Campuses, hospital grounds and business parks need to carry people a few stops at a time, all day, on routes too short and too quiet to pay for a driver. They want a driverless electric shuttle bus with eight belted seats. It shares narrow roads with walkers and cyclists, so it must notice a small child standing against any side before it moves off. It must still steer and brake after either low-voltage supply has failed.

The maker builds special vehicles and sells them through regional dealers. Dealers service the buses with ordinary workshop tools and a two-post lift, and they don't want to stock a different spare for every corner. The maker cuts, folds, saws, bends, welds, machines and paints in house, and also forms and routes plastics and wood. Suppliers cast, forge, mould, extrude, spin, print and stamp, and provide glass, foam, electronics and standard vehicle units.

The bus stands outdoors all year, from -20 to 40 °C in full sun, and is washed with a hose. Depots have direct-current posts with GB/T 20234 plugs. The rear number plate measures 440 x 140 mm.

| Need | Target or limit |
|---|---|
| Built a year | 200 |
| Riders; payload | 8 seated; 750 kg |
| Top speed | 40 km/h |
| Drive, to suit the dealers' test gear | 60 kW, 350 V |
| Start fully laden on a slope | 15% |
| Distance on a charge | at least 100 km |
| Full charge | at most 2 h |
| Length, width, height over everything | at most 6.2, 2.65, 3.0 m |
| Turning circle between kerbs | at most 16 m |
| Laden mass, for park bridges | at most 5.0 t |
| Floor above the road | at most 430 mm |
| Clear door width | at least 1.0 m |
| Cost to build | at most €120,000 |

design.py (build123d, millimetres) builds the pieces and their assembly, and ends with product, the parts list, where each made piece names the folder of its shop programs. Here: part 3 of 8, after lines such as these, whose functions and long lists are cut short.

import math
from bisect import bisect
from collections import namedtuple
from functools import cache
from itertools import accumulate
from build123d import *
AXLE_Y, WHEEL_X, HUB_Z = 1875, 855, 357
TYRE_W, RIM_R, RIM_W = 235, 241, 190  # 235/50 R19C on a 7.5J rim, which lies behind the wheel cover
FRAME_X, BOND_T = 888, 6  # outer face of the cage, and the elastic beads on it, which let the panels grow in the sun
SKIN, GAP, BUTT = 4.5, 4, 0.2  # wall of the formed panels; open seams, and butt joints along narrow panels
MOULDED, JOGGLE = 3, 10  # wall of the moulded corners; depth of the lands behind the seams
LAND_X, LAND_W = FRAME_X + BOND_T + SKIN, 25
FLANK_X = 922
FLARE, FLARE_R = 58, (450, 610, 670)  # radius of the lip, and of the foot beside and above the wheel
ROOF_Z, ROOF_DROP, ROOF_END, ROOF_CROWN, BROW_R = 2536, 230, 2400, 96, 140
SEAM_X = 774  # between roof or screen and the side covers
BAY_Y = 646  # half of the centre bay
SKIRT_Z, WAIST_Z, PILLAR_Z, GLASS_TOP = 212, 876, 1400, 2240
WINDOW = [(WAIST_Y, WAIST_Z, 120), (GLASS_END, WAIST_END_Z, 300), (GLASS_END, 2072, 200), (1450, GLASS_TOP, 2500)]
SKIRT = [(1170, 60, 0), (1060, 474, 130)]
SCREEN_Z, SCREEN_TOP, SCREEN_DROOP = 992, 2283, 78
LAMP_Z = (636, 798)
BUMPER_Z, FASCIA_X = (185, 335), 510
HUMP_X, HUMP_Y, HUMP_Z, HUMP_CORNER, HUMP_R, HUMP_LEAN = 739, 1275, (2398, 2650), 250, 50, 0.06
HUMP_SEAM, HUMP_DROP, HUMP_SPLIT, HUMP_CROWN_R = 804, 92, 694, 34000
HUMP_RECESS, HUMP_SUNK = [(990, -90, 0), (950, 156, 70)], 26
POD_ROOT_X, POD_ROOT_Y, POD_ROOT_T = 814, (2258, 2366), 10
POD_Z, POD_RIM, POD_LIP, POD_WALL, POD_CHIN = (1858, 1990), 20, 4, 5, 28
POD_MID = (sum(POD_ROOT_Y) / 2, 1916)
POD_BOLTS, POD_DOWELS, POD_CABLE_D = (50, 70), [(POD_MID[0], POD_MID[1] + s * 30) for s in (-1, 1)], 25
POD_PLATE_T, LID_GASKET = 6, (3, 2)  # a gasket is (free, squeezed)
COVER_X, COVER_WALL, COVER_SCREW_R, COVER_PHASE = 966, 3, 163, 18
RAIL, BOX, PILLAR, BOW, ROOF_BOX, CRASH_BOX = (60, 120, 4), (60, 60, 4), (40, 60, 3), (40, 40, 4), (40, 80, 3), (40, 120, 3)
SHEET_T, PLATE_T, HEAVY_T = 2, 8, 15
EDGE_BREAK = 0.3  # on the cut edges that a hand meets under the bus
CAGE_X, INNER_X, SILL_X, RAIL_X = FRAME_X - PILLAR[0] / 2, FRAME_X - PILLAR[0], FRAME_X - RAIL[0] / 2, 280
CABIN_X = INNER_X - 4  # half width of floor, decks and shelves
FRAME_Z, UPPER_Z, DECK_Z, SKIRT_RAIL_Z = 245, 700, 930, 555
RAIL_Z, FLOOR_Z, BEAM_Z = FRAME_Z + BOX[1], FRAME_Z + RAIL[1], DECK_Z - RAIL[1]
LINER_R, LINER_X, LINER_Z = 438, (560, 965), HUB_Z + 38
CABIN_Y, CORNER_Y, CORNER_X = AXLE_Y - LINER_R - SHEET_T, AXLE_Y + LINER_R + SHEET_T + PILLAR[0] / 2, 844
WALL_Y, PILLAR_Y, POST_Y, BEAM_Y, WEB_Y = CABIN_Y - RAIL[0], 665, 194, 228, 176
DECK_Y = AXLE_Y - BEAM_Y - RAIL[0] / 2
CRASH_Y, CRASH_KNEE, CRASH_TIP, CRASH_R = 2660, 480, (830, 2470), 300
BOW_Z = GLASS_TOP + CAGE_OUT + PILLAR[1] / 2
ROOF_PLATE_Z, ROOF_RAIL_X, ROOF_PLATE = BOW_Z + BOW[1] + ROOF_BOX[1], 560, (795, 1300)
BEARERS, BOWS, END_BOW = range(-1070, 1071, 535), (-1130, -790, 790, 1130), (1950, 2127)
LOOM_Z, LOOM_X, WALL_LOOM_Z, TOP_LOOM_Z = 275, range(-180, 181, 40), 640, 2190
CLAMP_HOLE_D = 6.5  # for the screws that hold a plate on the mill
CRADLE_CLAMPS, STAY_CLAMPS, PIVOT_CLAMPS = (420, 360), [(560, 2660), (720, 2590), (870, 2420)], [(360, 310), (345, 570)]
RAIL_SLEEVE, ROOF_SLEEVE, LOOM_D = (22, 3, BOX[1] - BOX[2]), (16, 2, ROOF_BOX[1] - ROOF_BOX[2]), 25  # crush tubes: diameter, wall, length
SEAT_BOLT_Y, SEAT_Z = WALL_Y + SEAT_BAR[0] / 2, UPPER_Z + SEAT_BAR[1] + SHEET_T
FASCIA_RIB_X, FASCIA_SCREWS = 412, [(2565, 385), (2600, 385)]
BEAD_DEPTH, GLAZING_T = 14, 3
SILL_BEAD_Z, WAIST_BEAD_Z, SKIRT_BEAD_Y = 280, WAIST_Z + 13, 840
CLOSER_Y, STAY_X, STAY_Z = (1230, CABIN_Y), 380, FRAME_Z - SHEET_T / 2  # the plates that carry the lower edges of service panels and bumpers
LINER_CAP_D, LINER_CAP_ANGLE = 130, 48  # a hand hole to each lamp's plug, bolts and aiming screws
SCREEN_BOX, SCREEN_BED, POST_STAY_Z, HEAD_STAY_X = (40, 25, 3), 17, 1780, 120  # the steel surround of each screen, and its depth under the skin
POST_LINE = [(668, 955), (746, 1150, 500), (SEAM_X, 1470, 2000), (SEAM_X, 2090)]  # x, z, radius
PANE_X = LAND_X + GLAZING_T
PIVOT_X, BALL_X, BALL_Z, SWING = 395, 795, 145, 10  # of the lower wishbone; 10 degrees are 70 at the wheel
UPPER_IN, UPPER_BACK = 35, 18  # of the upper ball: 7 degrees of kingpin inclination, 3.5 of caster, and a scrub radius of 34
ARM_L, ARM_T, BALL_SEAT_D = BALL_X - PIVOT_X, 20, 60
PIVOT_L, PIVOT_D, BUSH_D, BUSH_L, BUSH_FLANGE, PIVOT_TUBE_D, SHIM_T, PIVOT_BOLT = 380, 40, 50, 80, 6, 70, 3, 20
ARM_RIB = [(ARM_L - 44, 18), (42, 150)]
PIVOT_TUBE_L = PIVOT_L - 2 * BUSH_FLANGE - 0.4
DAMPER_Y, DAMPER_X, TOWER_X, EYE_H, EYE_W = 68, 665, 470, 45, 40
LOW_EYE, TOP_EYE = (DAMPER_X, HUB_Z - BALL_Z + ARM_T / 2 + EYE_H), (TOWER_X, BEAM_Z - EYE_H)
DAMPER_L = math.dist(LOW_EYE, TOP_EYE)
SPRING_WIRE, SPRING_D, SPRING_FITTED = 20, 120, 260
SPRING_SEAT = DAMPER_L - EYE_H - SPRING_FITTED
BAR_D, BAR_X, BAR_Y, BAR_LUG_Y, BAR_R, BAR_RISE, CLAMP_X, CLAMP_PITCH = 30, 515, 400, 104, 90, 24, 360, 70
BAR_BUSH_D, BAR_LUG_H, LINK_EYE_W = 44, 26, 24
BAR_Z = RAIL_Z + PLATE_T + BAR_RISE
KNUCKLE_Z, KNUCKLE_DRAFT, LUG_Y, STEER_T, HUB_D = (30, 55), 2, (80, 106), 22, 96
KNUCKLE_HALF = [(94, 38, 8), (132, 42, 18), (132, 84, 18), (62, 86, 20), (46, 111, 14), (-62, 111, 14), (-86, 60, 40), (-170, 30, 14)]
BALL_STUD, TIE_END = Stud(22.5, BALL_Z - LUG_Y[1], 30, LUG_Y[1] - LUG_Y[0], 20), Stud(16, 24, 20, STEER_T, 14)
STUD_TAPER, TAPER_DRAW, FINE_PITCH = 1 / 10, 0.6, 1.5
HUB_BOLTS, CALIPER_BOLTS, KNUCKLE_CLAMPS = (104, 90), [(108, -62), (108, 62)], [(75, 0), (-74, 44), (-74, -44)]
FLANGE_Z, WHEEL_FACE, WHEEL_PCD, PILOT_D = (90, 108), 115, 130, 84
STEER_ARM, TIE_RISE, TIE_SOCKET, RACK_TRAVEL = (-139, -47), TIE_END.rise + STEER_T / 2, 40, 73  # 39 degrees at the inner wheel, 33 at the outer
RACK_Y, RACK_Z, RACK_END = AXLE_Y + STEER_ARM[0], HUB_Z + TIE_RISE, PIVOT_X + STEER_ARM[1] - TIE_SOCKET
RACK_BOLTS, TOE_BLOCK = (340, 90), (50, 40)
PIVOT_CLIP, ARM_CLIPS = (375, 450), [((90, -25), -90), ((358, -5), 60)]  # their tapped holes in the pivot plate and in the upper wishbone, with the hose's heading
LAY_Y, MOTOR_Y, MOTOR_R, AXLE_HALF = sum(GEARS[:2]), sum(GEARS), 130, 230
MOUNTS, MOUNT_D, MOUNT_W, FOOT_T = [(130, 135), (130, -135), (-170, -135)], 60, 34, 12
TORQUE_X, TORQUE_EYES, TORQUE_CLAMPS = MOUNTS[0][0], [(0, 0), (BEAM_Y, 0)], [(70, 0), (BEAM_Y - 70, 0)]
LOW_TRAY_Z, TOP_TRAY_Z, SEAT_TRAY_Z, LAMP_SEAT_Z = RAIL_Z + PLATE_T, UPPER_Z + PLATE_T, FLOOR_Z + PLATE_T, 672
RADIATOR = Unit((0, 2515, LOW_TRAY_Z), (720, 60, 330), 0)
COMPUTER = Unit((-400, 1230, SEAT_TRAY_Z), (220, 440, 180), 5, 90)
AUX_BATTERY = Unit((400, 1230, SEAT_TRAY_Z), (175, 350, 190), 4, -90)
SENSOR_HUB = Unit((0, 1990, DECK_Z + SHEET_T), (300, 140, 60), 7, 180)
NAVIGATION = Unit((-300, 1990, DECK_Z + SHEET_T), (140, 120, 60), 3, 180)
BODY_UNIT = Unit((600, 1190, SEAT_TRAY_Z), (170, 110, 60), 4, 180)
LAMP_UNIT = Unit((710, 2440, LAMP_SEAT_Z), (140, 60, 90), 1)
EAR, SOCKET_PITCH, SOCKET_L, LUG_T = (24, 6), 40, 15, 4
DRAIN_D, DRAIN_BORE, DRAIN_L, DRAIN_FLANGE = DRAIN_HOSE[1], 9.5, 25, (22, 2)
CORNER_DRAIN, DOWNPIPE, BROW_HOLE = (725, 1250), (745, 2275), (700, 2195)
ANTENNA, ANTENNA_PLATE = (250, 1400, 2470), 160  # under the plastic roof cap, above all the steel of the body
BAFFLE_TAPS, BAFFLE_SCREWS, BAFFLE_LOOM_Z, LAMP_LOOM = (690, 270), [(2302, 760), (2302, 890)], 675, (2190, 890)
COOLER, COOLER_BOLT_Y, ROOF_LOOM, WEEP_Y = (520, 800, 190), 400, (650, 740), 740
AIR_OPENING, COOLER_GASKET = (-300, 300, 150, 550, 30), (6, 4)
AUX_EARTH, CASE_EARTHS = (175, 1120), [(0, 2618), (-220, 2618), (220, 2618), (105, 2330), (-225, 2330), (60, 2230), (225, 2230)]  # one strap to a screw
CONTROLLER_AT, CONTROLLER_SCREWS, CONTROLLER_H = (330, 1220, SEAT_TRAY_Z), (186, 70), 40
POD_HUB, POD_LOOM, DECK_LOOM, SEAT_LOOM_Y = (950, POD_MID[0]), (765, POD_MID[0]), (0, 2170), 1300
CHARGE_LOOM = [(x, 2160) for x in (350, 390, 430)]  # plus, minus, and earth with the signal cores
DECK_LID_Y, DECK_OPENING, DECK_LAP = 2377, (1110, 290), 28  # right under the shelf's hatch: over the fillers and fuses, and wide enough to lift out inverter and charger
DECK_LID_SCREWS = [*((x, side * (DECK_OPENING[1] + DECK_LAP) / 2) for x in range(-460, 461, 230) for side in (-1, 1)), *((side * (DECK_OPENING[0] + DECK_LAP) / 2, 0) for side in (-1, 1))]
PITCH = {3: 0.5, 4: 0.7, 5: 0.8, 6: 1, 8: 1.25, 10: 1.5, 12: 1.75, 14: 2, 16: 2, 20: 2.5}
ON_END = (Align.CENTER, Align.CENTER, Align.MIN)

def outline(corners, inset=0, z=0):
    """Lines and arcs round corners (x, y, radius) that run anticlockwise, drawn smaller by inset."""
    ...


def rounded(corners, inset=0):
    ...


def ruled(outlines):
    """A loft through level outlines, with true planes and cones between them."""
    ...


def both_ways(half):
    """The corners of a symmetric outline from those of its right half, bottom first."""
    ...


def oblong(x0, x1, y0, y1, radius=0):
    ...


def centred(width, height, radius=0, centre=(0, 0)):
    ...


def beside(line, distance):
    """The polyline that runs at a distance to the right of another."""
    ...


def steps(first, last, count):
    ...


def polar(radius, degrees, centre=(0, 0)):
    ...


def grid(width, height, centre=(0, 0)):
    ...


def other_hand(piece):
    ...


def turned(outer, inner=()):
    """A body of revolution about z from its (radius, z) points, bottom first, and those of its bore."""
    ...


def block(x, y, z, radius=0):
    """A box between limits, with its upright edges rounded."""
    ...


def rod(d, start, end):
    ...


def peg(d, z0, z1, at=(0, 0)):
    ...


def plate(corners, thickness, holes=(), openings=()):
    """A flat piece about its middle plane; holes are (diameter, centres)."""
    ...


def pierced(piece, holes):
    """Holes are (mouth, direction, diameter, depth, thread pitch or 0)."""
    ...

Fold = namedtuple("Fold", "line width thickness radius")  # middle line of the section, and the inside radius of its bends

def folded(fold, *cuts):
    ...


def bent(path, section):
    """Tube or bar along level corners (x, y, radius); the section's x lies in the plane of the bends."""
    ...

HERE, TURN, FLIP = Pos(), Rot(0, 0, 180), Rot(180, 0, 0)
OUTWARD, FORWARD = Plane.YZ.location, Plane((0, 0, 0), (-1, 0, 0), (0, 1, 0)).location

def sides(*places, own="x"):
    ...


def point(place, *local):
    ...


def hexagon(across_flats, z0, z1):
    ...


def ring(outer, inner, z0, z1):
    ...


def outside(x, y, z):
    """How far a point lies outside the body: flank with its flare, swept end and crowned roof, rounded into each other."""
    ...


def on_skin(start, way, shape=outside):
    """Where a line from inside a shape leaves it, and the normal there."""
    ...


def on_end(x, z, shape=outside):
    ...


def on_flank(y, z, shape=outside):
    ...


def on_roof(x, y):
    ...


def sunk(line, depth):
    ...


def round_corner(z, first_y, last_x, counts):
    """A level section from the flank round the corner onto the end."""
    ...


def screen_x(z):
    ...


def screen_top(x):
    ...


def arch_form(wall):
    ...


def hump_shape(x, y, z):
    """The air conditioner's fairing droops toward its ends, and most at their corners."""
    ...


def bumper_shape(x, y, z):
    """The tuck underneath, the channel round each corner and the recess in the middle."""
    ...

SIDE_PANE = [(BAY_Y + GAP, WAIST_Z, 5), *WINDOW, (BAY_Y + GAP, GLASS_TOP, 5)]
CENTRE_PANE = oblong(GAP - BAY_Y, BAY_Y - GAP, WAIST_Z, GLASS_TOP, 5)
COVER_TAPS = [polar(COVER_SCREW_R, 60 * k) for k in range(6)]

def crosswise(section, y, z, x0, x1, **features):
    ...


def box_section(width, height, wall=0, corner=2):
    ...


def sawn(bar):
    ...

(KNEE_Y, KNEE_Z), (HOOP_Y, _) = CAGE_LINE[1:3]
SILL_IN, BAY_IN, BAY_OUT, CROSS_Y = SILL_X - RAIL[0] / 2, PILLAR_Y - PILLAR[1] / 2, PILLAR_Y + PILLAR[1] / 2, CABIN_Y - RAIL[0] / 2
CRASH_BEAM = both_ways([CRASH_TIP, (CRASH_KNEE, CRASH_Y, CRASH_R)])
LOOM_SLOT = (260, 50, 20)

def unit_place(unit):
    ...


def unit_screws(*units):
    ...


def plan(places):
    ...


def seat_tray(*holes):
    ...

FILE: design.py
def make_computer_tray():
    return seat_tray((8, plan(unit_screws(COMPUTER, BODY_UNIT))), (6, grid(*CONTROLLER_SCREWS, CONTROLLER_AT)))


def make_battery_tray():
    return seat_tray((8, plan(sides(*unit_screws(AUX_BATTERY), Pos(*AUX_EARTH)))))


def make_lamp_bracket():
    root, nose = CORNER_Y + PILLAR[0] / 2, [(*point(unit_place(LAMP_UNIT), x, y)[:2], 8) for x, y in ((98, 22), (-98, 22), (-98, -30))]
    return plate([(CORNER_X - 24, root), (CORNER_X + 24, root), *nose], PLATE_T, [(8, plan(unit_screws(LAMP_UNIT)))])

def make_fascia_tab():
    (first, z), (last, _) = FASCIA_SCREWS
    return plate([(first - 18, LOW_TRAY_Z), (last + 18, LOW_TRAY_Z), (last + 18, z + 15, 10), (first - 18, z + 15, 10)], PLATE_T, [(8, FASCIA_SCREWS)])


def rib_line():
    return [on_end(FASCIA_RIB_X, z) for z in steps(FASCIA_SCREWS[0][1] - 15, 600, 6)]


def make_fascia_rib():
    (first, z), (last, _) = FASCIA_SCREWS
    edge = [(p.Y, p.Z) for p in sunk(rib_line(), BEAD_DEPTH - 1.5)]
    return plate([(first - 18, z - 15, 8), *edge, (edge[-1][0] - 15, edge[-1][1]), (last + 90, z + 15, 30), (first - 18, z + 15, 8)], PLATE_T, [(10, FASCIA_SCREWS)])


def make_partition():
    return plate(oblong(-CABIN_X, CABIN_X, SEAT_TRAY_Z, SEAT_Z - 6), SHEET_T)


def make_bay_wall():
    """It shuts the side of the bay under the seats, from the sill to the plinth."""
    return plate(oblong(RISER_Y + SHEET_T / 2, WALL_Y, FLOOR_Z, SEAT_Z - SHEET_T), SHEET_T, [(LOOM_D, [(SEAT_LOOM_Y, WALL_LOOM_Z)])])


def closer_edge(depth):
    return [(on_flank(y, SILL_BEAD_Z)[0].X - depth, y) for y in steps(*CLOSER_Y, 8)]


def make_sill_closer():
    """It shuts the gap between sill and flare, and carries the service panel's lower corner."""
    return plate([(FRAME_X, CLOSER_Y[0]), *closer_edge(BEAD_DEPTH + 1), (FRAME_X, CLOSER_Y[1])], SHEET_T)


def stay_line():
    hub = (STAY_X, CORNER_Y, STAY_Z)
    return [on_skin(hub, (*polar(1, a), 0), bumper_shape) for a in steps(1, 90, 24)]


def make_bumper_stay():
    """Under the crash beam and the corner post; it carries the lower half of the bumper and of its corner."""
    edge = [(p.X, p.Y) for p in sunk(stay_line(), BEAD_DEPTH - 0.5)]
    return plate([*edge, (edge[-1][0], CRASH_Y - 10), (CRASH_KNEE - 5, CRASH_Y - 10, CRASH_R), (CORNER_X, CRASH_TIP[1] - 20, 30), (CORNER_X, edge[0][1])], SHEET_T, [(CLAMP_HOLE_D, STAY_CLAMPS)])


def make_spandrel():
    """With the baffle it parts the cold air in the nose from the fans' exhaust."""
    near, far = AXLE_Y + BEAM_Y + RAIL[0] / 2, CORNER_Y - PILLAR[0] / 2 + 10
    with BuildPart() as part:
        add(plate(oblong(near, far, LINER_Z, DECK_Z - 5), SHEET_T, [(4.1, BAFFLE_SCREWS), (LOOM_D, [LAMP_LOOM])]))
        with Locations((AXLE_Y, LINER_Z)):
            Cylinder(LINER_R, SHEET_T, mode=Mode.SUBTRACT)
    return part.part


CORE_Y, CORE_Z = RADIATOR.at[1] + RADIATOR.size[1] / 2, LOW_TRAY_Z + RADIATOR.size[2] / 2
BAFFLE_Z, BAFFLE_X = (LOW_TRAY_Z + DECK_Z - 3) / 2, LINER_X[0] - 1.5 * SHEET_T
BAFFLE = Fold(both_ways([(BAFFLE_X, BAFFLE_SCREWS[0][0] - 12), (BAFFLE_X, CORNER_Y - 10), (388, CORE_Y + SHEET_T / 2)]), DECK_Z - LOW_TRAY_Z - 7, SHEET_T, 3)


def make_radiator_baffle():
    face = Pos(0, CORE_Y, CORE_Z - BAFFLE_Z) * FORWARD
    cuts = [plate(centred(RADIATOR.size[0] - 60, RADIATOR.size[2] - 30, 10), 10), peg(LOOM_D, -5, 5, (0, BAFFLE_LOOM_Z - CORE_Z)), *(peg(7, -5, 5, at) for at in grid(*BAFFLE_TAPS))]
    with BuildPart() as part:
        add(folded(BAFFLE))
        rims, tips = part.edges().filter_by(Plane.XY), part.edges().filter_by(Axis.Z).group_by(Axis.Y)[0]
        chamfer([*rims, *tips], EDGE_BREAK)
        add([*(face * cut for cut in cuts), *(rod(6.5, (-LINER_X[0], y, z - BAFFLE_Z), (LINER_X[0], y, z - BAFFLE_Z)) for y, z in BAFFLE_SCREWS)], mode=Mode.SUBTRACT)
    return part.part


def make_antenna_plate():
    """The antenna's ground plane."""
    half = ANTENNA_PLATE / 2
    return plate(both_ways([(half, FORMER_Y + SHEET_T / 2), (half, ANTENNA[1] + half, 20)]), INLET_PLATE_T, [(20.5, [(0, ANTENNA[1])])])


LINER = Fold(both_ways([(LINER_R + SHEET_T / 2, FRAME_Z - LINER_Z), (LINER_R + SHEET_T / 2, LINER_R + SHEET_T / 2)]), LINER_X[1] - LINER_X[0], SHEET_T, LINER_R)
POD_PLATE = Fold([(POD_ROOT_X - POD_PLATE_T / 2, POD_ROOT_Y[1] - 8), *((x, HOOP_Y + (PILLAR[1] + POD_PLATE_T) / 2) for x in (POD_ROOT_X - POD_PLATE_T / 2, CAGE_X + 8))], 110, POD_PLATE_T, 8)


LINER_CAP = Rot(0, 0, LINER_CAP_ANGLE) * OUTWARD


def make_wheel_liner():
    with BuildPart() as part:
        add(folded(LINER))
        rims, feet = part.edges().filter_by(Plane.XY), part.edges().filter_by(Axis.Z).group_by(Axis.Y)[0]
        chamfer([*rims, *feet], EDGE_BREAK)
        add(LINER_CAP * peg(LINER_CAP_D, 0, 2 * LINER_R), mode=Mode.SUBTRACT)
    return part.part


def make_liner_cap():
    """Drawn as it bends to the liner."""
    with BuildPart() as part:
        for grown, inner, outer in ((16, -2, 0), (0.6, 0, SHEET_T), (2, SHEET_T, SHEET_T + 2)):
            add(ring(2 * (LINER_R + outer), 2 * (LINER_R + inner), -LINER_CAP_D, LINER_CAP_D) & LINER_CAP * peg(LINER_CAP_D + grown, 0, 2 * LINER_R))
    return part.part


def make_pod_plate():
    holes = [*((9, at) for at in grid(*POD_BOLTS, POD_MID)), *((6.2, at) for at in POD_DOWELS), (POD_CABLE_D, POD_MID)]
    return folded(POD_PLATE, *(rod(d, (POD_ROOT_X - POD_PLATE_T, y, z - POD_MID[1]), (POD_ROOT_X, y, z - POD_MID[1])) for d, (y, z) in holes))


ROOF_DRAINS = both_ways([CORNER_DRAIN])


def make_roof_plate():
    half, end = ROOF_PLATE
    return plate(oblong(-half, half, GAP / 2, end - GAP), SHEET_T, [(11, [(side * ROOF_RAIL_X, COOLER_BOLT_Y) for side in (-1, 1)]), (LOOM_D, [ROOF_LOOM]), (DRAIN_BORE, ROOF_DRAINS)], [oblong(*AIR_OPENING)])


def make_joint_bead():
    return plate(centred(2 * ROOF_PLATE[0], GAP + 0.6), SHEET_T)


# ---- The steel surround of each screen: two posts, a cowl rail and a head rail, each bent in one plane, and their stays
def post_plane():
    (low, _), (top, _), (_, normal) = (on_end(screen_x(z), z) for z in (1100, 2030, 1740))
    along = (top - low).normalized()
    return Plane(low, along, normal - along * normal.dot(along)).offset(-SCREEN_BED - SCREEN_BOX[1] / 2)


def on_plane(plane, x, z):
    normal = plane.z_dir
    return Vector(x, (plane.origin.dot(normal) - x * normal.X - z * normal.Z) / normal.Y, z)


def bent_path(plane, corners):
    """Corners (point, radius) as they lie in the plane of the bends."""
    return [(*tuple(plane.to_local_coords(at))[:2], *radius) for at, *radius in corners]


def rail_path(plane, height, depth, half):
    return bent_path(plane, [(*sunk([on_end(x, height(x))], depth + SCREEN_BOX[1] / 2), *radius) for x, *radius in both_ways(half)])


POST_PLANE, COWL_PLANE, HEAD_PLANE = post_plane(), Plane.XY.offset(SCREEN_Z), Plane(on_end(0, SCREEN_TOP)[0], (1, 0, 0), (0, -1, 1))
SCREEN_POST = bent_path(POST_PLANE, [(on_plane(POST_PLANE.offset(SCREEN_BED + SCREEN_BOX[1] / 2), x, z), *radius) for x, z, *radius in reversed(POST_LINE)])
COWL_RAIL = rail_path(COWL_PLANE, lambda x: SCREEN_Z, SCREEN_BED - 1, [(630,), (470, 1000), (290, 1000), (100, 1000)])
HEAD_RAIL = rail_path(HEAD_PLANE, screen_top, SCREEN_BED + SKIN, [(730,), (590, 1000), (400, 1000), (190, 1000)])
SCREEN_RAIL_BOX = (SCREEN_BOX[1], SCREEN_BOX[0], SCREEN_BOX[2])
POST_FOOT_Z = SCREEN_Z - SCREEN_BOX[0] / 2


def make_screen_post():
    return bent(SCREEN_POST, box_section(*SCREEN_BOX, 0))


def make_cowl_rail():
    return bent(COWL_RAIL, box_section(*SCREEN_RAIL_BOX, 0))


def make_head_rail():
    return bent(HEAD_RAIL, box_section(*SCREEN_RAIL_BOX, 0))


def post_stay(top, span, *inboard):
    """From the hoop to the back of the post."""
    root, back = HOOP_Y + PILLAR[1] / 2, POST_PLANE.offset(-SCREEN_BOX[1] / 2)
    return plate([(INNER_X + 2, root), (FRAME_X - 2, root), (FRAME_X - 30, 2310, 60), *(tuple(on_plane(back, x, top))[:2] for x in span), *inboard, (INNER_X - 46, 2300, 60)], PLATE_T)


def make_post_stay():
    return post_stay(POST_STAY_Z, (780, 738))


POD_RIB_Z = POD_MID[1] + POD_PLATE.width / 2 + PLATE_T, POD_MID[1] - POD_PLATE.width / 2


def pod_rib(top):
    """One lies on each edge of the pod plate: it braces the bend, and props the free end on the screen post."""
    back, x, (_, end), (_, root) = POST_PLANE.offset(-SCREEN_BOX[1] / 2), POD_ROOT_X - POD_PLATE_T, *POD_PLATE.line[:2]
    gusset = [(x - 8, root + 4), (CAGE_X + 6, root - 1), (CAGE_X + 6, root + 12), (POD_ROOT_X + 10, POD_ROOT_Y[0] - 2 * POD_LIP), (POD_ROOT_X - 2, POD_ROOT_Y[0] - 2 * POD_LIP, 3)]
    return plate([*gusset, (POD_ROOT_X - 2, end - 6), *(tuple(on_plane(back, at, top))[:2] for at in (780, 752)), (x - 30, end - 25, 10), (x - 30, root + 40, 20)], PLATE_T)


def make_upper_pod_rib():
    return pod_rib(POD_RIB_Z[0])


def make_lower_pod_rib():
    return pod_rib(POD_RIB_Z[1])


def make_post_foot():
    """The cowl rail stands on it too."""
    return post_stay(POST_FOOT_Z, (690, 626), (630, 2550, 5), (560, 2566, 5), (550, 2490, 30))


def make_head_stay():
    """From the brow bow to the back of the head rail."""
    (y, z), back = END_BOW, max(corner[1] for corner in HEAD_RAIL) - SCREEN_BOX[1] / 2
    tip = [tuple(HEAD_PLANE.from_local_coords((0, back, side * 18)))[1:] for side in (-1, 1)]
    return plate([(y + BOW[0] / 2, z - 18), (tip[0][0] - 40, tip[0][1] - 35, 60), *tip, (y + BOW[0] / 2, z + 18)], PLATE_T)


def packing(plane, path, face, depth):
    """Adhesive on a bent rail, up to a depth under the skin; face is the way from the rail's middle to its bonded face, across and out of its plane."""
    line, sections = Wire(outline(path)[:-1]), []
    for t in steps(0.04, 0.96, 24):
        at = plane.location * Plane(line @ t, Vector(0, 0, 1).cross(line % t), line % t).location
        out, aside = Vector(face), Vector(-face[1], face[0])
        feet = [Vector(point(at, *(out * (SCREEN_BOX[1] / 2 - 0.2) + aside * side))) for side in (-16, 16)]
        way = tuple(Vector(point(at, *out)) - at.position)
        sections.append(Wire.make_polygon([*feet, *(on_skin(tuple(foot), way)[0] - Vector(way) * depth for foot in reversed(feet))]))
    with BuildPart() as part:
        add(Solid.make_loft(sections, ruled=True))
    return part.part


@cache
def make_post_bead():
    return packing(POST_PLANE, SCREEN_POST, (0, 1), JOGGLE + 0.2)


def make_post_bead_mirrored():
    return other_hand(make_post_bead())


def make_cowl_bead():
    return packing(COWL_PLANE, COWL_RAIL, (-1, 0), JOGGLE + 0.2)


def make_head_bead():
    return packing(HEAD_PLANE, HEAD_RAIL, (-1, 0), JOGGLE + 1)


# ---- Formers, and the beads of adhesive that bond the skin to them
def bead(line, along=(1, 0, 0), width=20, wall=lambda spot: SKIN):
    """It is pressed a little into the skin's hidden face."""
    sections = []
    for spot, normal in line:
        aside = normal.cross(Vector(along)).normalized() * width / 2
        near, far = spot - normal * (wall(spot) - 0.8), spot - normal * BEAD_DEPTH
        sections.append(Wire.make_polygon([near - aside, near + aside, far + aside, far - aside]))
    with BuildPart() as part:
        add(Solid.make_loft(sections, ruled=True))
    return part.part


FORMER_Y = ROOF_PLATE[1] + SHEET_T / 2


def roof_line(y, half=800):
    return [on_roof(x, y) for x in steps(half, -half, 32)]


def former(y, foot, holes=()):
    top = [(p.X, p.Z) for p in sunk(roof_line(y), BEAD_DEPTH - 1)]
    return plate([(-top[0][0], foot), (top[0][0], foot), *top], SHEET_T, holes)


def make_roof_former():
    """The end wall of the roof's well."""
    return former(FORMER_Y, BOW_Z + BOW[1])


def make_brow_former():
    foot = END_BOW[1] + BOW[1] / 2
    return former(END_BOW[0], foot, [(90, [(x, foot + 100) for x in steps(-400, 400, 4)]), (LOOM_D, both_ways([BROW_HOLE]))])


def make_roof_bead():
    return bead(roof_line(FORMER_Y, SEAM_X - 11))


def make_brow_bead():
    """Across the former, and under both seams of the roof cap from the gutter's bead to the screen's."""
    seams = [bead([on_roof(side * SEAM_X, y) for y in [*steps(ROOF_PLATE[1], 2100, 12), *steps(2130, 2296, 12)]], (0, 1, 0), 22) for side in (-1, 1)]
    with BuildPart() as part:
        add([bead(roof_line(END_BOW[0])), *seams])
    return part.part


def make_nose_bead():
    return bead([on_end(x, DECK_Z + 3) for x in steps(600, -600, 24)])


def make_rib_bead():
    return bead(rib_line(), (0, 0, 1))


def make_rib_bead_mirrored():
    return other_hand(make_rib_bead())


def make_seam_strip():
    return bead([on_end(x, LAMP_Z[0]) for x in steps(480, -480, 20)])


@cache
def make_bumper_bead():
    return bead(stay_line(), (1, -1, 0), wall=lambda spot: MOULDED if spot.X > FASCIA_X else SKIN + 2)


def make_bumper_bead_mirrored():
    return other_hand(make_bumper_bead())


@cache
def make_arch_bead():
    """Round the wheel liner's edge and along the sill closer: it holds each panel that ends at the arch, and keeps the tyre's spray out of the flank."""
    def spots_at(radius):
        legs = steps(FRAME_Z, LINER_Z, 3)[:-1]
        return [*((AXLE_Y + radius, z) for z in legs), *(polar(radius, a, (AXLE_Y, LINER_Z)) for a in steps(0, 180, 45)), *((AXLE_Y - radius, z) for z in reversed(legs))]

    def face(y, z):
        moulded = y > AXLE_Y and z < LAMP_Z[0]
        spot, normal = on_flank(y, z, bumper_shape if moulded and z < BUMPER_Z[1] else outside)
        return spot.X - ((MOULDED if moulded else SKIN) - 0.8) / normal.X, y, z
    sections = [Wire.make_polygon([face(*inner), face(*outer), *((LINER_X[1] - 12, *at) for at in (outer, inner))]) for inner, outer in zip(*(spots_at(LINER_R + SHEET_T + w) for w in (0, 12)))]
    with BuildPart() as part:
        add([Solid.make_loft(sections, ruled=True), closer_bead()], clean=False)
        add(Pos(0, 0, SILL_BEAD_Z) * make_sill_closer(), mode=Mode.SUBTRACT, clean=False)
    return part.part


def make_arch_bead_mirrored():
    return other_hand(make_arch_bead())


BEDDED = SKIN - 0.5  # how far under the skin a bead ends that is pressed into it


def closer_bead():
    start, end = SKIRT[0][0] - 30, CLOSER_Y[1] - 6
    shape = [(FRAME_X, start), (FLANK_X + FLARE, start), (FLANK_X + FLARE, CLOSER_Y[1]), *reversed(closer_edge(BEAD_DEPTH + 1.5)), (FRAME_X, CLOSER_Y[0])]
    with BuildPart() as part:
        extrude(Pos(0, 0, SILL_BEAD_Z) * (rounded(shape) & rounded(oblong(0, AXLE_Y, 0, end))), amount=10, both=True)
        add(OUTWARD * arch_form(BEDDED), mode=Mode.INTERSECT, clean=False)
    return part.part


def make_gutter_bead():
    sections = []
    for y in steps(ROOF_PLATE[1], -ROOF_PLATE[1], 16):
        top = sunk([on_roof(SEAM_X + x, y) for x in (-11, 11)], SKIN - 0.8)
        sections.append(Wire.make_polygon([*top, *((p.X, p.Y, ROOF_PLATE_Z + SHEET_T) for p in reversed(top))]))
    with BuildPart() as part:
        add(Solid.make_loft(sections, ruled=True))
    return part.part


def make_hump_bead():
    """Half of the way round, from one weep gap to the other."""
    foot, inside = oblong(-HUMP_X, HUMP_X, -HUMP_Y, HUMP_Y, HUMP_CORNER), SKIN - 0.3
    with BuildPart() as part:
        with BuildSketch():
            add(rounded(foot, inside))
            add(rounded(oblong(40 - HUMP_X, HUMP_X - 40, BEAD_DEPTH - HUMP_Y, HUMP_Y - BEAD_DEPTH, HUMP_CORNER - 40)), mode=Mode.SUBTRACT)
            with GridLocations(2 * HUMP_X, 0, 2, 1):
                Rectangle(2 * (HUMP_SUNK + inside), 2 * HUMP_RECESS[0][0] + 30, mode=Mode.SUBTRACT)
            start, end = 20 - WEEP_Y, 20 + WEEP_Y
            add(rounded([(0, start), (HUMP_X, start), (HUMP_X, HUMP_Y), (-HUMP_X, HUMP_Y), (-HUMP_X, end), (0, end)]), mode=Mode.INTERSECT)
        extrude(amount=12)
    return part.part


def make_ridge_strip():
    line = [on_skin((HUMP_SPLIT + x, 0, HUMP_Z[0]), (0, 0, 1), hump_shape) for x in steps(-10, 10, 4)]
    with BuildPart() as part:
        extrude(Face(Wire.make_polygon(sunk(line, SKIN - 0.8) + sunk(line[::-4], JOGGLE))), amount=HUMP_SEAM - 10, both=True)
    return part.part


def make_deck():
    nose = [(p.X, p.Y) for p in sunk([on_end(x, DECK_Z + 3) for x in steps(600, 50, 11)], BEAD_DEPTH - 1)]
    shape = both_ways([(CABIN_X, DECK_Y), (CABIN_X, 2400), (700, 2510), *nose])
    holes = [(9, plan(unit_screws(SENSOR_HUB, NAVIGATION))), (LOOM_D, CHARGE_LOOM + both_ways([DOWNPIPE])), (6.4, [(x, DECK_LID_Y + y) for x, y in DECK_LID_SCREWS])]
    return plate(shape, SHEET_T, holes, [centred(*LOOM_SLOT, DECK_LOOM), centred(*DECK_OPENING, 20, (0, DECK_LID_Y))])


def deck_lid_outline():
    return centred(*(size + 2 * DECK_LAP for size in DECK_OPENING), 20 + DECK_LAP)


def make_deck_lid():
    return plate(deck_lid_outline(), SHEET_T, [(6, DECK_LID_SCREWS)])


def make_deck_gasket():
    return plate(deck_lid_outline(), LID_GASKET[0], [(6, DECK_LID_SCREWS)], [centred(*DECK_OPENING, 20)])


def make_deck_bead():
    return plate([(CABIN_X - 0.3, DECK_Y), (CAGE_X, DECK_Y), (CAGE_X, HOOP_Y - PILLAR[1] / 2), (INNER_X, HOOP_Y - PILLAR[1] / 2), (INNER_X, CORNER_Y + PILLAR[0] / 2), (CABIN_X - 0.3, CORNER_Y + PILLAR[0] / 2)], SHEET_T)


FILLER_T = 10


def make_deck_filler(holes=()):
    """Foam that closes the gap between deck and skin round each corner."""
    z, post = DECK_Z - FILLER_T / 2, (CORNER_X + PILLAR[1] / 2, CORNER_Y + PILLAR[0] / 2)
    skin = [(p.X, p.Y) for p in sunk(round_corner(z, DECK_Y - 60, 600, (16, 8, 4)), SKIN - 0.5) if p.X > 745]
    edge = [tuple(p)[:2] for p in sunk([on_end(x, z) for x in (745, 680, 615)], JOGGLE + SKIN)]
    rail_end = CORNER_Y - PILLAR[0] / 2
    return plate([*skin, *edge, (590, 2530), (post[0] - 60, post[1]), post, (post[0], rail_end), (FRAME_X, rail_end), (FRAME_X, skin[0][1])], FILLER_T, holes)


def make_drain_filler():
    return make_deck_filler([(DRAIN_D - 0.5, [INLET_DRAIN])])


ABSORBER_T, BUMPER_PAD_Z, FASCIA_PAD_Z = 20, 320, 349


def absorber(z, shape):
    """Foam between the crash beam and the skin, which it presses by a millimetre."""
    back = beside([corner[:2] for corner in CRASH_BEAM], CRASH_BOX[0] / 2)
    front = [min(sunk([on_end(x, z + dz, shape) for dz in (-ABSORBER_T / 2, ABSORBER_T / 2)], MOULDED - 0.7), key=lambda p: p.Y) for x in steps(back[0][0], 20, 20)]
    return plate(both_ways([(*back[1], CRASH_R + CRASH_BOX[0] / 2), back[0], *((p.X, p.Y) for p in front)]), ABSORBER_T)


def make_bumper_absorber():
    return absorber(BUMPER_PAD_Z, bumper_shape)


def make_fascia_absorber():
    return absorber(FASCIA_PAD_Z, outside)


def glazing_bead(on_land, on_frame):
    """It fills the gap under the glass, which is deeper where no panel covers the frame."""
    with BuildPart() as part:
        extrude(Pos(0, 0, PANE_X) * on_land, amount=GLAZING_T + 0.3, dir=(0, 0, -1))
        extrude(Pos(0, 0, PANE_X) * on_frame, amount=PANE_X - FRAME_X, dir=(0, 0, -1))
    return part.part


def band(corners):
    return rounded(corners, 3) - rounded(corners, LAND_W - 3)


def between_lands(half):
    return rounded(oblong(-half, half, WAIST_Z + LAND_W + 1, GLASS_TOP - LAND_W - 1))


def make_side_bead():
    return glazing_bead(band(SIDE_PANE), band(SIDE_PANE) & between_lands(BAY_OUT))


def make_side_bead_mirrored():
    return other_hand(make_side_bead())


def make_centre_bead():
    return glazing_bead(band(CENTRE_PANE), band(CENTRE_PANE) & between_lands(BAY_OUT))


def land_bead(outline):
    """Between the cage and a panel's land."""
    with BuildPart() as part:
        extrude(outline, amount=BOND_T / 2 + 0.1, both=True)
    return part.part


def window_land(*limits):
    return (rounded(both_ways(WINDOW), 5) - rounded(both_ways(WINDOW), LAND_W - 2)) & rounded(oblong(*limits))


def make_hoop_bead():
    return land_bead(window_land(0, CORNER_Y, PILLAR_Z, ROOF_Z))


def make_waist_bead():
    return land_bead(window_land(BAY_Y + GAP, 1980, 0, PILLAR_Z))


def make_straight_bead(length):
    return land_bead(rounded(centred(length, 16)))


# ======== Suspension: equal wishbones and a coil-over damper at each corner
LOWER, UPPER = Pos(PIVOT_X, AXLE_Y, HUB_Z - BALL_Z), Pos(PIVOT_X - UPPER_IN, AXLE_Y, HUB_Z + BALL_Z)
BALL_SEATS = [(ARM_L, 0), (ARM_L, -UPPER_BACK)]
BALLS = [LOWER * Pos(*BALL_SEATS[0]), UPPER * Pos(*BALL_SEATS[1]) * FLIP]
KNUCKLE = Pos(BALL_X, AXLE_Y, HUB_Z) * OUTWARD
WHEEL = Pos(WHEEL_X, AXLE_Y, HUB_Z) * OUTWARD
HUB = KNUCKLE * Rot(0, 0, COVER_PHASE)
EYES = [Pos(x, AXLE_Y + DAMPER_Y, z) * FORWARD for x, z in (LOW_EYE, TOP_EYE)]
DAMPER = Pos(EYES[0].position) * Rot(0, -math.degrees(math.asin((DAMPER_X - TOWER_X) / DAMPER_L)), 0)
FORK = EYE_W + 0.4 + 2 * PLATE_T
TIE_ROD = Pos(RACK_END + TIE_SOCKET, RACK_Y, RACK_Z) * OUTWARD
TIE_STUD = Pos(BALL_X + STEER_ARM[1], RACK_Y, RACK_Z) * FLIP
RACK = Pos(0, RACK_Y, RACK_Z) * OUTWARD
DRIVE = Pos(0, -AXLE_Y, HUB_Z) * OUTWARD
INNER_JOINT = Pos(PIVOT_X, AXLE_Y, HUB_Z) * OUTWARD
BAR_EYE = Pos(BAR_X, AXLE_Y + BAR_LUG_Y, BAR_Z) * FORWARD
LINK_L = BAR_Z - (HUB_Z - BALL_Z + ARM_T / 2 + BAR_LUG_H)
LINK_FOOT = BAR_EYE * Pos(0, -LINK_L)
ROLL_BAR = both_ways([(BAR_X, BAR_LUG_Y - 50), (BAR_X, BAR_Y, BAR_R)])


def pivot_ends(half):
    return [arm * FORWARD * turn * Pos(0, 0, half) for arm in (LOWER, UPPER) for turn in (HERE, FLIP)]


ARM_TIP = ARM_L + BALL_SEAT_D / 2 + 16
WISHBONE_CLAMPS = [(80, -125), (320, -25)]  # for the screws that hold it on the mill


def wishbone(seat, corners, *openings, holes=()):
    """Its edges keep 10 clear of the rim at full lock and travel."""
    root = PIVOT_TUBE_D / 2
    with BuildPart() as part:
        add(plate([(root, -170), (80, -170, 60), *corners, (root, 170)], ARM_T, [(BALL_SEAT_D, [seat]), (6.5, WISHBONE_CLAMPS), *holes], openings))
    return part.part


def make_lower_wishbone():
    edge = [(262, -82, 100), (ARM_TIP, -36, 40), (ARM_TIP, 30, 42), (306, 102, 20), (250, 108, 100), (80, 170, 60)]
    return wishbone(BALL_SEATS[0], edge, [(70, -90, 20), (215, -30, 20), (215, 45, 20), (70, 65, 20)])


def make_upper_wishbone():
    """It reaches round the back of the spring."""
    bay = DAMPER_Y - SPRING_D / 2 - 14
    return wishbone(BALL_SEATS[1], [(ARM_TIP, -52, 40), (ARM_TIP, 38, 42), (240, bay, 100), (124, bay, 70), (100, 170, 40)], holes=[(6, [at for at, _ in ARM_CLIPS])])


def make_arm_rib():
    """It stands under the lower wishbone, deepest below the damper."""
    length = math.dist(*ARM_RIB)
    return plate([(0, 0), (0, -14, 6), (60, -55, 40), (150, -55, 200), (length, -14, 6), (length, 0)], HEAVY_T)


def make_pivot_tube():
    return ring(PIVOT_TUBE_D, BUSH_D, -PIVOT_TUBE_L / 2, PIVOT_TUBE_L / 2)


def bush(outer, inner, length, flange, *barb):
    """It is 0.5 larger than its bore."""
    r, bore = outer / 2 + 0.25, inner / 2 + 0.05
    return turned([(r - 1, -length), (r, 2 - length), *((r + rise, z) for rise, z in barb), (r, 0), (flange / 2, 0), (flange / 2, BUSH_FLANGE)], [(bore, -length), (bore, BUSH_FLANGE)])


def make_pivot_bush():
    return bush(BUSH_D, PIVOT_D, BUSH_L, PIVOT_TUBE_D)

def make_bar_bush():
    return bush(BAR_BUSH_D, BAR_D, LINK_EYE_W + 9, BAR_BUSH_D + 8, (0, -LINK_EYE_W - 6), (0.8, -LINK_EYE_W - 0.5), (0, -LINK_EYE_W))


def make_drop_link():
    """It leans by 5 degrees as the wishbone carries its foot 8 sideways, so that the roll bar is only twisted."""
    with BuildPart() as part:
        add([peg(36, 2 - EYE_W / 2, EYE_W / 2 - 2), peg(22, -EYE_W / 2, EYE_W / 2), rod(16, (0, 0, 0), (0, LINK_L, 0)), peg(BAR_BUSH_D + 10, -LINK_EYE_W / 2, LINK_EYE_W / 2, (0, LINK_L))])
        add([peg(12.2, -EYE_W, EYE_W), peg(BAR_BUSH_D, -EYE_W, EYE_W, (0, LINK_L))], mode=Mode.SUBTRACT)
    return part.part


def make_pivot_shim():
    """Chosen at assembly to fill the welded gap; it backs the whole of the bush's flange."""
    return ring(PIVOT_TUBE_D, PIVOT_BOLT + 0.2, 0, SHIM_T)


PIVOT_TAP, PIVOT_DRILL = 36, 46


def make_pivot_shaft():
    with BuildPart() as part:
        Cylinder(PIVOT_D / 2, PIVOT_L)
        chamfer(part.edges().filter_by(GeomType.CIRCLE), 1)
        with Locations(Pos(0, 0, PIVOT_L / 2), FLIP * Pos(0, 0, PIVOT_L / 2)):
            CounterBoreHole((PIVOT_BOLT - PITCH[PIVOT_BOLT]) / 2, PIVOT_BOLT / 2, PIVOT_TAP, PIVOT_DRILL)
    return part.part


def ball_socket(body, ball, mouth):
    """The seat of a ball at the origin, open toward +z."""
    with BuildPart() as part:
        add(body)
        Sphere(ball + 0.05, mode=Mode.SUBTRACT)
        add(turned([(mouth, 0), (mouth, 6), (mouth + 12, 30)]), mode=Mode.SUBTRACT)
    return part.part


def taper_radius(stud, depth):
    return (stud.shank - STUD_TAPER * depth) / 2


def stud_thread(stud):
    return stud.rise + stud.grip - 1, stud.rise + stud.grip + 1.3 * stud.thread


def ball_stud(stud):
    """Its nut draws the self-holding 1:10 taper into the knuckle's seat, which makes a press fit."""
    neck, (start, end) = 0.6 * stud.ball, stud_thread(stud)
    with BuildPart() as part:
        Sphere(stud.ball)
        add(turned([(neck, 0), (neck, stud.rise - 6), (stud.shank / 2, stud.rise + TAPER_DRAW), (taper_radius(stud, stud.grip - 3), start - 2 + TAPER_DRAW), (stud.thread / 2, start), (stud.thread / 2, end)]))
    return part.part


def make_ball_joint():
    seat = BALL_SEAT_D / 2 + 0.03
    return ball_socket(turned([(18, -28), (35, -16), (35, -ARM_T / 2), (seat, -ARM_T / 2), (seat, ARM_T / 2), (seat - 1, 12)]), BALL_STUD.ball, 16.5)


def make_ball_stud():
    return ball_stud(BALL_STUD)


def damper_stroke(swing):
    """How much longer the damper is when the wishbone has risen by an angle."""
    arm = Vector(LOW_EYE) - Vector(PIVOT_X, HUB_Z - BALL_Z)
    return (Vector(LOW_EYE) - arm + arm.rotate(Axis.Z, swing) - Vector(TOP_EYE)).length - DAMPER_L


PISTON_Z = (240, 260)


def with_eye(body, z):
    with BuildPart() as part:
        add([body, rod(44, (0, -EYE_W / 2, z), (0, EYE_W / 2, z))])
        add(rod(16.2, (0, -EYE_W, z), (0, EYE_W, z)), mode=Mode.SUBTRACT)
    return part.part


def make_damper_tube():
    low, top = PISTON_Z[0] + damper_stroke(SWING), PISTON_Z[1] + damper_stroke(-SWING)
    seat = [(25, SPRING_SEAT - 20), (SPRING_D / 2 + 1, SPRING_SEAT - 6), (SPRING_D / 2 + 1, SPRING_SEAT), (38, SPRING_SEAT), (37, SPRING_SEAT + 14), (25, SPRING_SEAT + 14)]
    return with_eye(turned([(15, 14), (15, 40), (25, 48), *seat, (25, 330)], [(0, 14), (0, low), (20.05, low), (20.05, top), (10.05, top), (10.05, 330)]), 0)


def make_damper_rod():
    neck = DAMPER_L - EYE_H - 14
    return turned([(20, PISTON_Z[0]), (20, PISTON_Z[1]), (10, PISTON_Z[1]), (10, neck), (8, neck), (8, neck + 24)])


def make_damper_cap():
    seat = [(37, -EYE_H - 14), (38, -EYE_H), (SPRING_D / 2 + 1, -EYE_H), (SPRING_D / 2 + 1, 6 - EYE_H), (15, 12 - EYE_H), (15, -14)]
    return with_eye(turned(seat, [(8, -EYE_H - 14), (8, 12 - EYE_H), (0, 12 - EYE_H), (0, -14)]), 0)


def make_road_spring():
    return ring(SPRING_D, SPRING_D - 2 * SPRING_WIRE, 0, SPRING_FITTED)


def make_roll_bar():
    return bent(ROLL_BAR, Face(Wire.make_circle(BAR_D / 2)))


def make_bar_clamp():
    with BuildPart() as part:
        extrude(OUTWARD * rounded(both_ways([(54, 0), (54, EAR[1]), (26, EAR[1]), (26, BAR_RISE + 26, 25)])), amount=20, both=True)
        add([rod(BAR_D - 0.6, (-20, 0, BAR_RISE), (20, 0, BAR_RISE)), block((-20, 20), (-12, 12), (0, BAR_RISE))], mode=Mode.SUBTRACT)
        with GridLocations(0, CLAMP_PITCH, 1, 2):
            Hole(9 / 2)
    return part.part


# ---- Knuckle, hub and brake: z is the wheel's axis, y is up, and the lower ball lies under the origin
KNUCKLE_SHAPE = [*KNUCKLE_HALF, *((x, -y, r) for x, y, r in reversed(KNUCKLE_HALF))]
STEER_LUG = [*((STEER_ARM[0] + x, STEER_ARM[1] - 20, 19) for x in (-21, 19)), (STEER_ARM[0] + 56, KNUCKLE_Z[0]), (STEER_ARM[0] - 24, KNUCKLE_Z[0])]


def knuckle_lugs(hand):
    """Outline and flanks of the lower, upper and steering lugs."""
    def ball_lug(x, z):
        return [(x + u, *rest) for u, *rest in both_ways([(29, z - 29, 27), (34, KNUCKLE_Z[0])])]
    return [(ball_lug(0, 0), *sorted(-hand * y for y in LUG_Y)), (ball_lug(-UPPER_BACK, -UPPER_IN), *sorted(hand * y for y in LUG_Y)), (STEER_LUG, -STEER_T / 2, STEER_T / 2)]


def taper_seats(hand):
    """The middle of each seat's wide end, the side to which it opens, and its stud."""
    return [((0, -hand * LUG_Y[1], 0), -hand, BALL_STUD), ((-UPPER_BACK, hand * LUG_Y[1], -UPPER_IN), hand, BALL_STUD), ((STEER_ARM[0], hand * STEER_T / 2, STEER_ARM[1]), hand, TIE_END)]


def knuckle_plate(top):
    return ruled([outline(KNUCKLE_SHAPE, (KNUCKLE_Z[1] - z) * math.tan(math.radians(KNUCKLE_DRAFT)), z) for z in (KNUCKLE_Z[0], top)])


def knuckle(hand):
    with BuildPart() as part:
        add(knuckle_plate(KNUCKLE_Z[1]))
        for shape, y0, y1 in knuckle_lugs(hand):
            extrude(Plane.XZ.offset(-y0) * rounded(shape), amount=y1 - y0, dir=(0, 1, 0))
        add(peg(HUB_D, *KNUCKLE_Z), mode=Mode.SUBTRACT)
        add([peg(14.5, *KNUCKLE_Z, at) for at in grid(*HUB_BOLTS) + CALIPER_BOLTS], mode=Mode.SUBTRACT)
        add([peg(6.5, *KNUCKLE_Z, at) for at in KNUCKLE_CLAMPS], mode=Mode.SUBTRACT)
        for mouth, side, stud in taper_seats(hand):
            with Locations(Plane(mouth, z_dir=(0, -side, 0))):
                Cone(stud.shank / 2, taper_radius(stud, stud.grip), stud.grip, align=ON_END, mode=Mode.SUBTRACT)
    return part.part


def make_knuckle():
    return knuckle(1)


def make_knuckle_mirrored():
    return knuckle(-1)


WHEEL_BOLTS = [polar(WHEEL_PCD / 2, 60 * k) for k in range(6)]
HUB_FLANGE_Z, PAD_Z = KNUCKLE_Z[1] + 14, (74, 106)


def spline(d, z0, z1):
    return Solid.extrude(Pos(0, 0, z0) * rounded([polar(d / 2 - 2 * (k % 2), 9 * k) for k in range(40)]), (0, 0, z1 - z0))


def make_hub_bearing():
    with BuildPart() as part:
        add(peg(HUB_D - 0.06, KNUCKLE_Z[0] + 5, FLANGE_Z[0] - 0.1))
        add(block(*((-size / 2 - 14, size / 2 + 14) for size in HUB_BOLTS), (KNUCKLE_Z[1], HUB_FLANGE_Z), 14))
        Hole(35)
        with Locations(*grid(*HUB_BOLTS)):
            Hole(14 / 2)
    return part.part


def make_hub():
    back, (inner, outer) = KNUCKLE_Z[0] + 1, FLANGE_Z
    with BuildPart() as part:
        add(turned([(40, back), (40, back + 3.9), (34.96, back + 3.9), (34.96, inner), (80, inner), (80, outer), (PILOT_D / 2 - 0.05, outer), (PILOT_D / 2 - 0.05, 126), (PILOT_D / 2 - 1, 127)]))
        add([peg(66, outer, 127), spline(30.1, back, outer), *(peg(14, inner, outer, at) for at in WHEEL_BOLTS)], mode=Mode.SUBTRACT)
    return part.part


def make_brake_disc():
    inner, outer = PAD_Z[0] + 2, PAD_Z[1] - 2
    with BuildPart() as part:
        add(turned([(160, inner), (160, outer), (94, outer), (92, WHEEL_FACE)], [(84, inner), (84, FLANGE_Z[1]), (PILOT_D / 2, FLANGE_Z[1]), (PILOT_D / 2, WHEEL_FACE)]))
        with Locations((0, 0, (inner + outer) / 2)), PolarLocations(122, 24):
            Box(90, 13, 9, mode=Mode.SUBTRACT)
        with Locations(*WHEEL_BOLTS):
            Hole(15 / 2)
    return part.part


CALIPER_PORT = (140, 0, 20)


def make_caliper():
    with BuildPart() as part:
        add([block((92, 190), (-80, 80), (KNUCKLE_Z[1], PAD_Z[0]), 16), block((163, 190), (-62, 62), PAD_Z, 10), block((112, 190), (-62, 62), (PAD_Z[1], 128), 24)])
        add([block((108, 152), (-48, 48), z, 10) for z in ((PAD_Z[0], PAD_Z[0] + 1.7), (PAD_Z[1] - 1.7, PAD_Z[1] + 4))])
        add(peg(70, CALIPER_PORT[2], KNUCKLE_Z[1], CALIPER_PORT[:2]))
        add([peg(14, KNUCKLE_Z[1], PAD_Z[0], at) for at in CALIPER_BOLTS], mode=Mode.SUBTRACT)
    return part.part


WHEEL_PAD, COVER_SEAT = (BALL_X + WHEEL_FACE - WHEEL_X, BALL_X + WHEEL_FACE - WHEEL_X + 20), COVER_X - WHEEL_X
BOLT_CONE, WHEEL_BOLT_L = [(7.5, -7.8), (12, 0)], 44  # the 60 degree seat of an M14 x 1.5 wheel bolt


def make_wheel():
    seat, lip = RIM_W / 2, RIM_R + 15
    section = [(PILOT_D / 2, WHEEL_PAD[0]), (90, WHEEL_PAD[0]), (104, 76), (145, 88), (RIM_R - 8, 78), (RIM_R - 8, -seat - 6), (lip, -seat - 6), (lip, -seat), (RIM_R, -seat),
               (RIM_R, seat), (lip, seat), (lip, seat + 6), (RIM_R - 8, seat + 6), (RIM_R - 14, 96), (180, 104), (176, COVER_SEAT), (140, COVER_SEAT), (94, 92), (84, WHEEL_PAD[1]),
               (PILOT_D / 2, WHEEL_PAD[1])]
    with BuildPart() as part:
        revolve(Plane.XZ * rounded(section), Axis.Z)
        with BuildSketch(), PolarLocations(0, 6):
            add(rounded([(*polar(r, a), 10) for r, a in ((186, -17), (RIM_R - 11, -16), (RIM_R - 11, 16), (186, 17))]))
        extrude(amount=COVER_SEAT, mode=Mode.SUBTRACT)
        add([*(peg(15, *WHEEL_PAD, at) for at in WHEEL_BOLTS), *(peg(8, COVER_SEAT - 16, COVER_SEAT, at) for at in COVER_TAPS)], mode=Mode.SUBTRACT)
        add([Pos(*at, WHEEL_PAD[1]) * turned(BOLT_CONE) for at in WHEEL_BOLTS], mode=Mode.SUBTRACT)
    return part.part


def make_wheel_bolt():
    with BuildPart() as part:
        add([turned([(7, -WHEEL_BOLT_L), (7, BOLT_CONE[0][1]), *BOLT_CONE, (BOLT_CONE[1][0], 3)]), hexagon(19, 3, 18)])
    return part.part


# ======== Steering: an electric rack at the front, fixed toe links at the rear
RACK_FOOT = -WEB_Y - STEER_ARM[0]
RACK_PORT = (20, 100, -110)


def rack_section(play, half):
    return peg(32 + 2 * play, -half, half) & block((-20, 20), (-20, 13 + play), (-half, half))


def make_rack_housing():
    half = RACK_END - RACK_TRAVEL
    bellows = [(27 - 5 * (k % 2), half - 30 + 5 * k) for k in range(7)]
    with BuildPart() as part:
        add(turned([*((r, -z) for r, z in reversed(bellows)), *bellows]))
        add([block((-34, 72), (-40, 152), (80, 125), 36), peg(100, -95, 80, RACK_PORT[:2]), peg(30, RACK_PORT[2], -95, RACK_PORT[:2]), rod(44, (0, 0, -130), (0, 70, -130))])
        for z in (-RACK_BOLTS[0] / 2, RACK_BOLTS[0] / 2):
            add([block((RACK_FOOT, RACK_FOOT + FOOT_T), (-62, 62), (z - 17, z + 17)), block((RACK_FOOT, 0), (-24, 24), (z - 17, z + 17))])
        add([rack_section(0.05, half), *(rod(13, (RACK_FOOT, y, z), (0, y, z)) for z, y in grid(*RACK_BOLTS))], mode=Mode.SUBTRACT)
    return part.part


def make_rack_bar():
    return pierced(rack_section(0, RACK_END), [((0, 0, side * RACK_END), (0, 0, -side), 16, 28, PITCH[16]) for side in (-1, 1)])


TOE_BAR = crosswise((TOE_BLOCK[0], TOE_BLOCK[0]), RACK_Y, RACK_Z, RACK_END - TOE_BLOCK[1], RACK_END, holes=[((RACK_END, RACK_Y, RACK_Z), (-1, 0, 0), 16, TOE_BLOCK[1], PITCH[16])])


def make_toe_block():
    return sawn(TOE_BAR)


def make_tie_socket():
    return ball_socket(turned([(8, -TIE_SOCKET - 25), (8, -TIE_SOCKET), (22, -TIE_SOCKET), (22, 6), (19, 9)]), 15, 12.5)


def make_tie_rod():
    with BuildPart() as part:
        Sphere(15)
        add([peg(17, 0, ARM_L - 20), hexagon(24, ARM_L - 110, ARM_L - 96), peg(23, ARM_L - 96, ARM_L - 19)])
        add(Pos(0, 0, ARM_L) * Rot(90, 0, 0) * ball_socket(turned([(14, -21), (23, -15), (23, 8)]), TIE_END.ball, 13.2))
    return part.part


def make_tie_stud():
    return ball_stud(TIE_END)


# ======== Drive: motor, two-stage reducer and differential in one unit; z is the axle
CASE_Z, FIRST_STAGE, FINAL_STAGE = (70, 190), (90, 125), (135, 170)
# Three bushes on the cradle and a torque link 475 above them share the peak of 3500 N m: 7.4 kN each at most, which only compresses their rubber
CASE_EYES = [*((x, y, FRAME_Z + EYE_H) for x, y in MOUNTS), (TORQUE_X, 0, TOP_EYE[1])]
MOUNT_EYES = [Pos(x, y - AXLE_Y, z) * (OUTWARD if x > 0 else TURN * OUTWARD) for x, y, z in [*CASE_EYES, (TORQUE_X, BEAM_Y, TOP_EYE[1])]]
MOTOR_PORTS = [(-MOTOR_R - 30, MOTOR_Y - 32, z) for z in (40, 0, -40, -80, -120)]


def make_reducer_case():
    low, top = CASE_Z
    with BuildPart() as part:
        add([block((-104, 104), (-104, MOTOR_Y + 104), CASE_Z, 103), block((-110, 110), (-107, MOTOR_Y + 110), (122, 138), 106), peg(104, -AXLE_HALF, AXLE_HALF)])
        *ears, (fork_z, _, fork_y) = ((z, x, height - HUB_Z) for z, x, height in CASE_EYES)
        for z, x, y in ears:
            with BuildSketch(Plane.XY.offset(z)):
                SlotCenterPoint((x / 2, y / 2), (x, y), MOUNT_D + 18)
                with Locations((x, y)):
                    Circle(MOUNT_D / 2, mode=Mode.SUBTRACT)
            extrude(amount=MOUNT_W / 2, both=True)
        add(Pos(0, 0, fork_z) * plate(both_ways([(85, MOTOR_Y + 50), (20, fork_y + 24, 24)]), FORK, [(16.5, [(0, fork_y)])]))
        add(block((-90, 90), (fork_y - 48, fork_y + 30), (fork_z + PLATE_T - FORK / 2, fork_z - PLATE_T + FORK / 2)), mode=Mode.SUBTRACT)
        add([block((-94, 94), (-94, MOTOR_Y + 94), (low + 10, top - 10), 93), peg(50.1, -AXLE_HALF, AXLE_HALF), peg(64, -200.1, -179.9), peg(64, 194.9, 215.1)], mode=Mode.SUBTRACT)
        add([peg(30.1, low + 3.9, top - 3.9, (0, LAY_Y)), peg(30.1, low, top - 3.9, (0, MOTOR_Y))], mode=Mode.SUBTRACT)
    return part.part
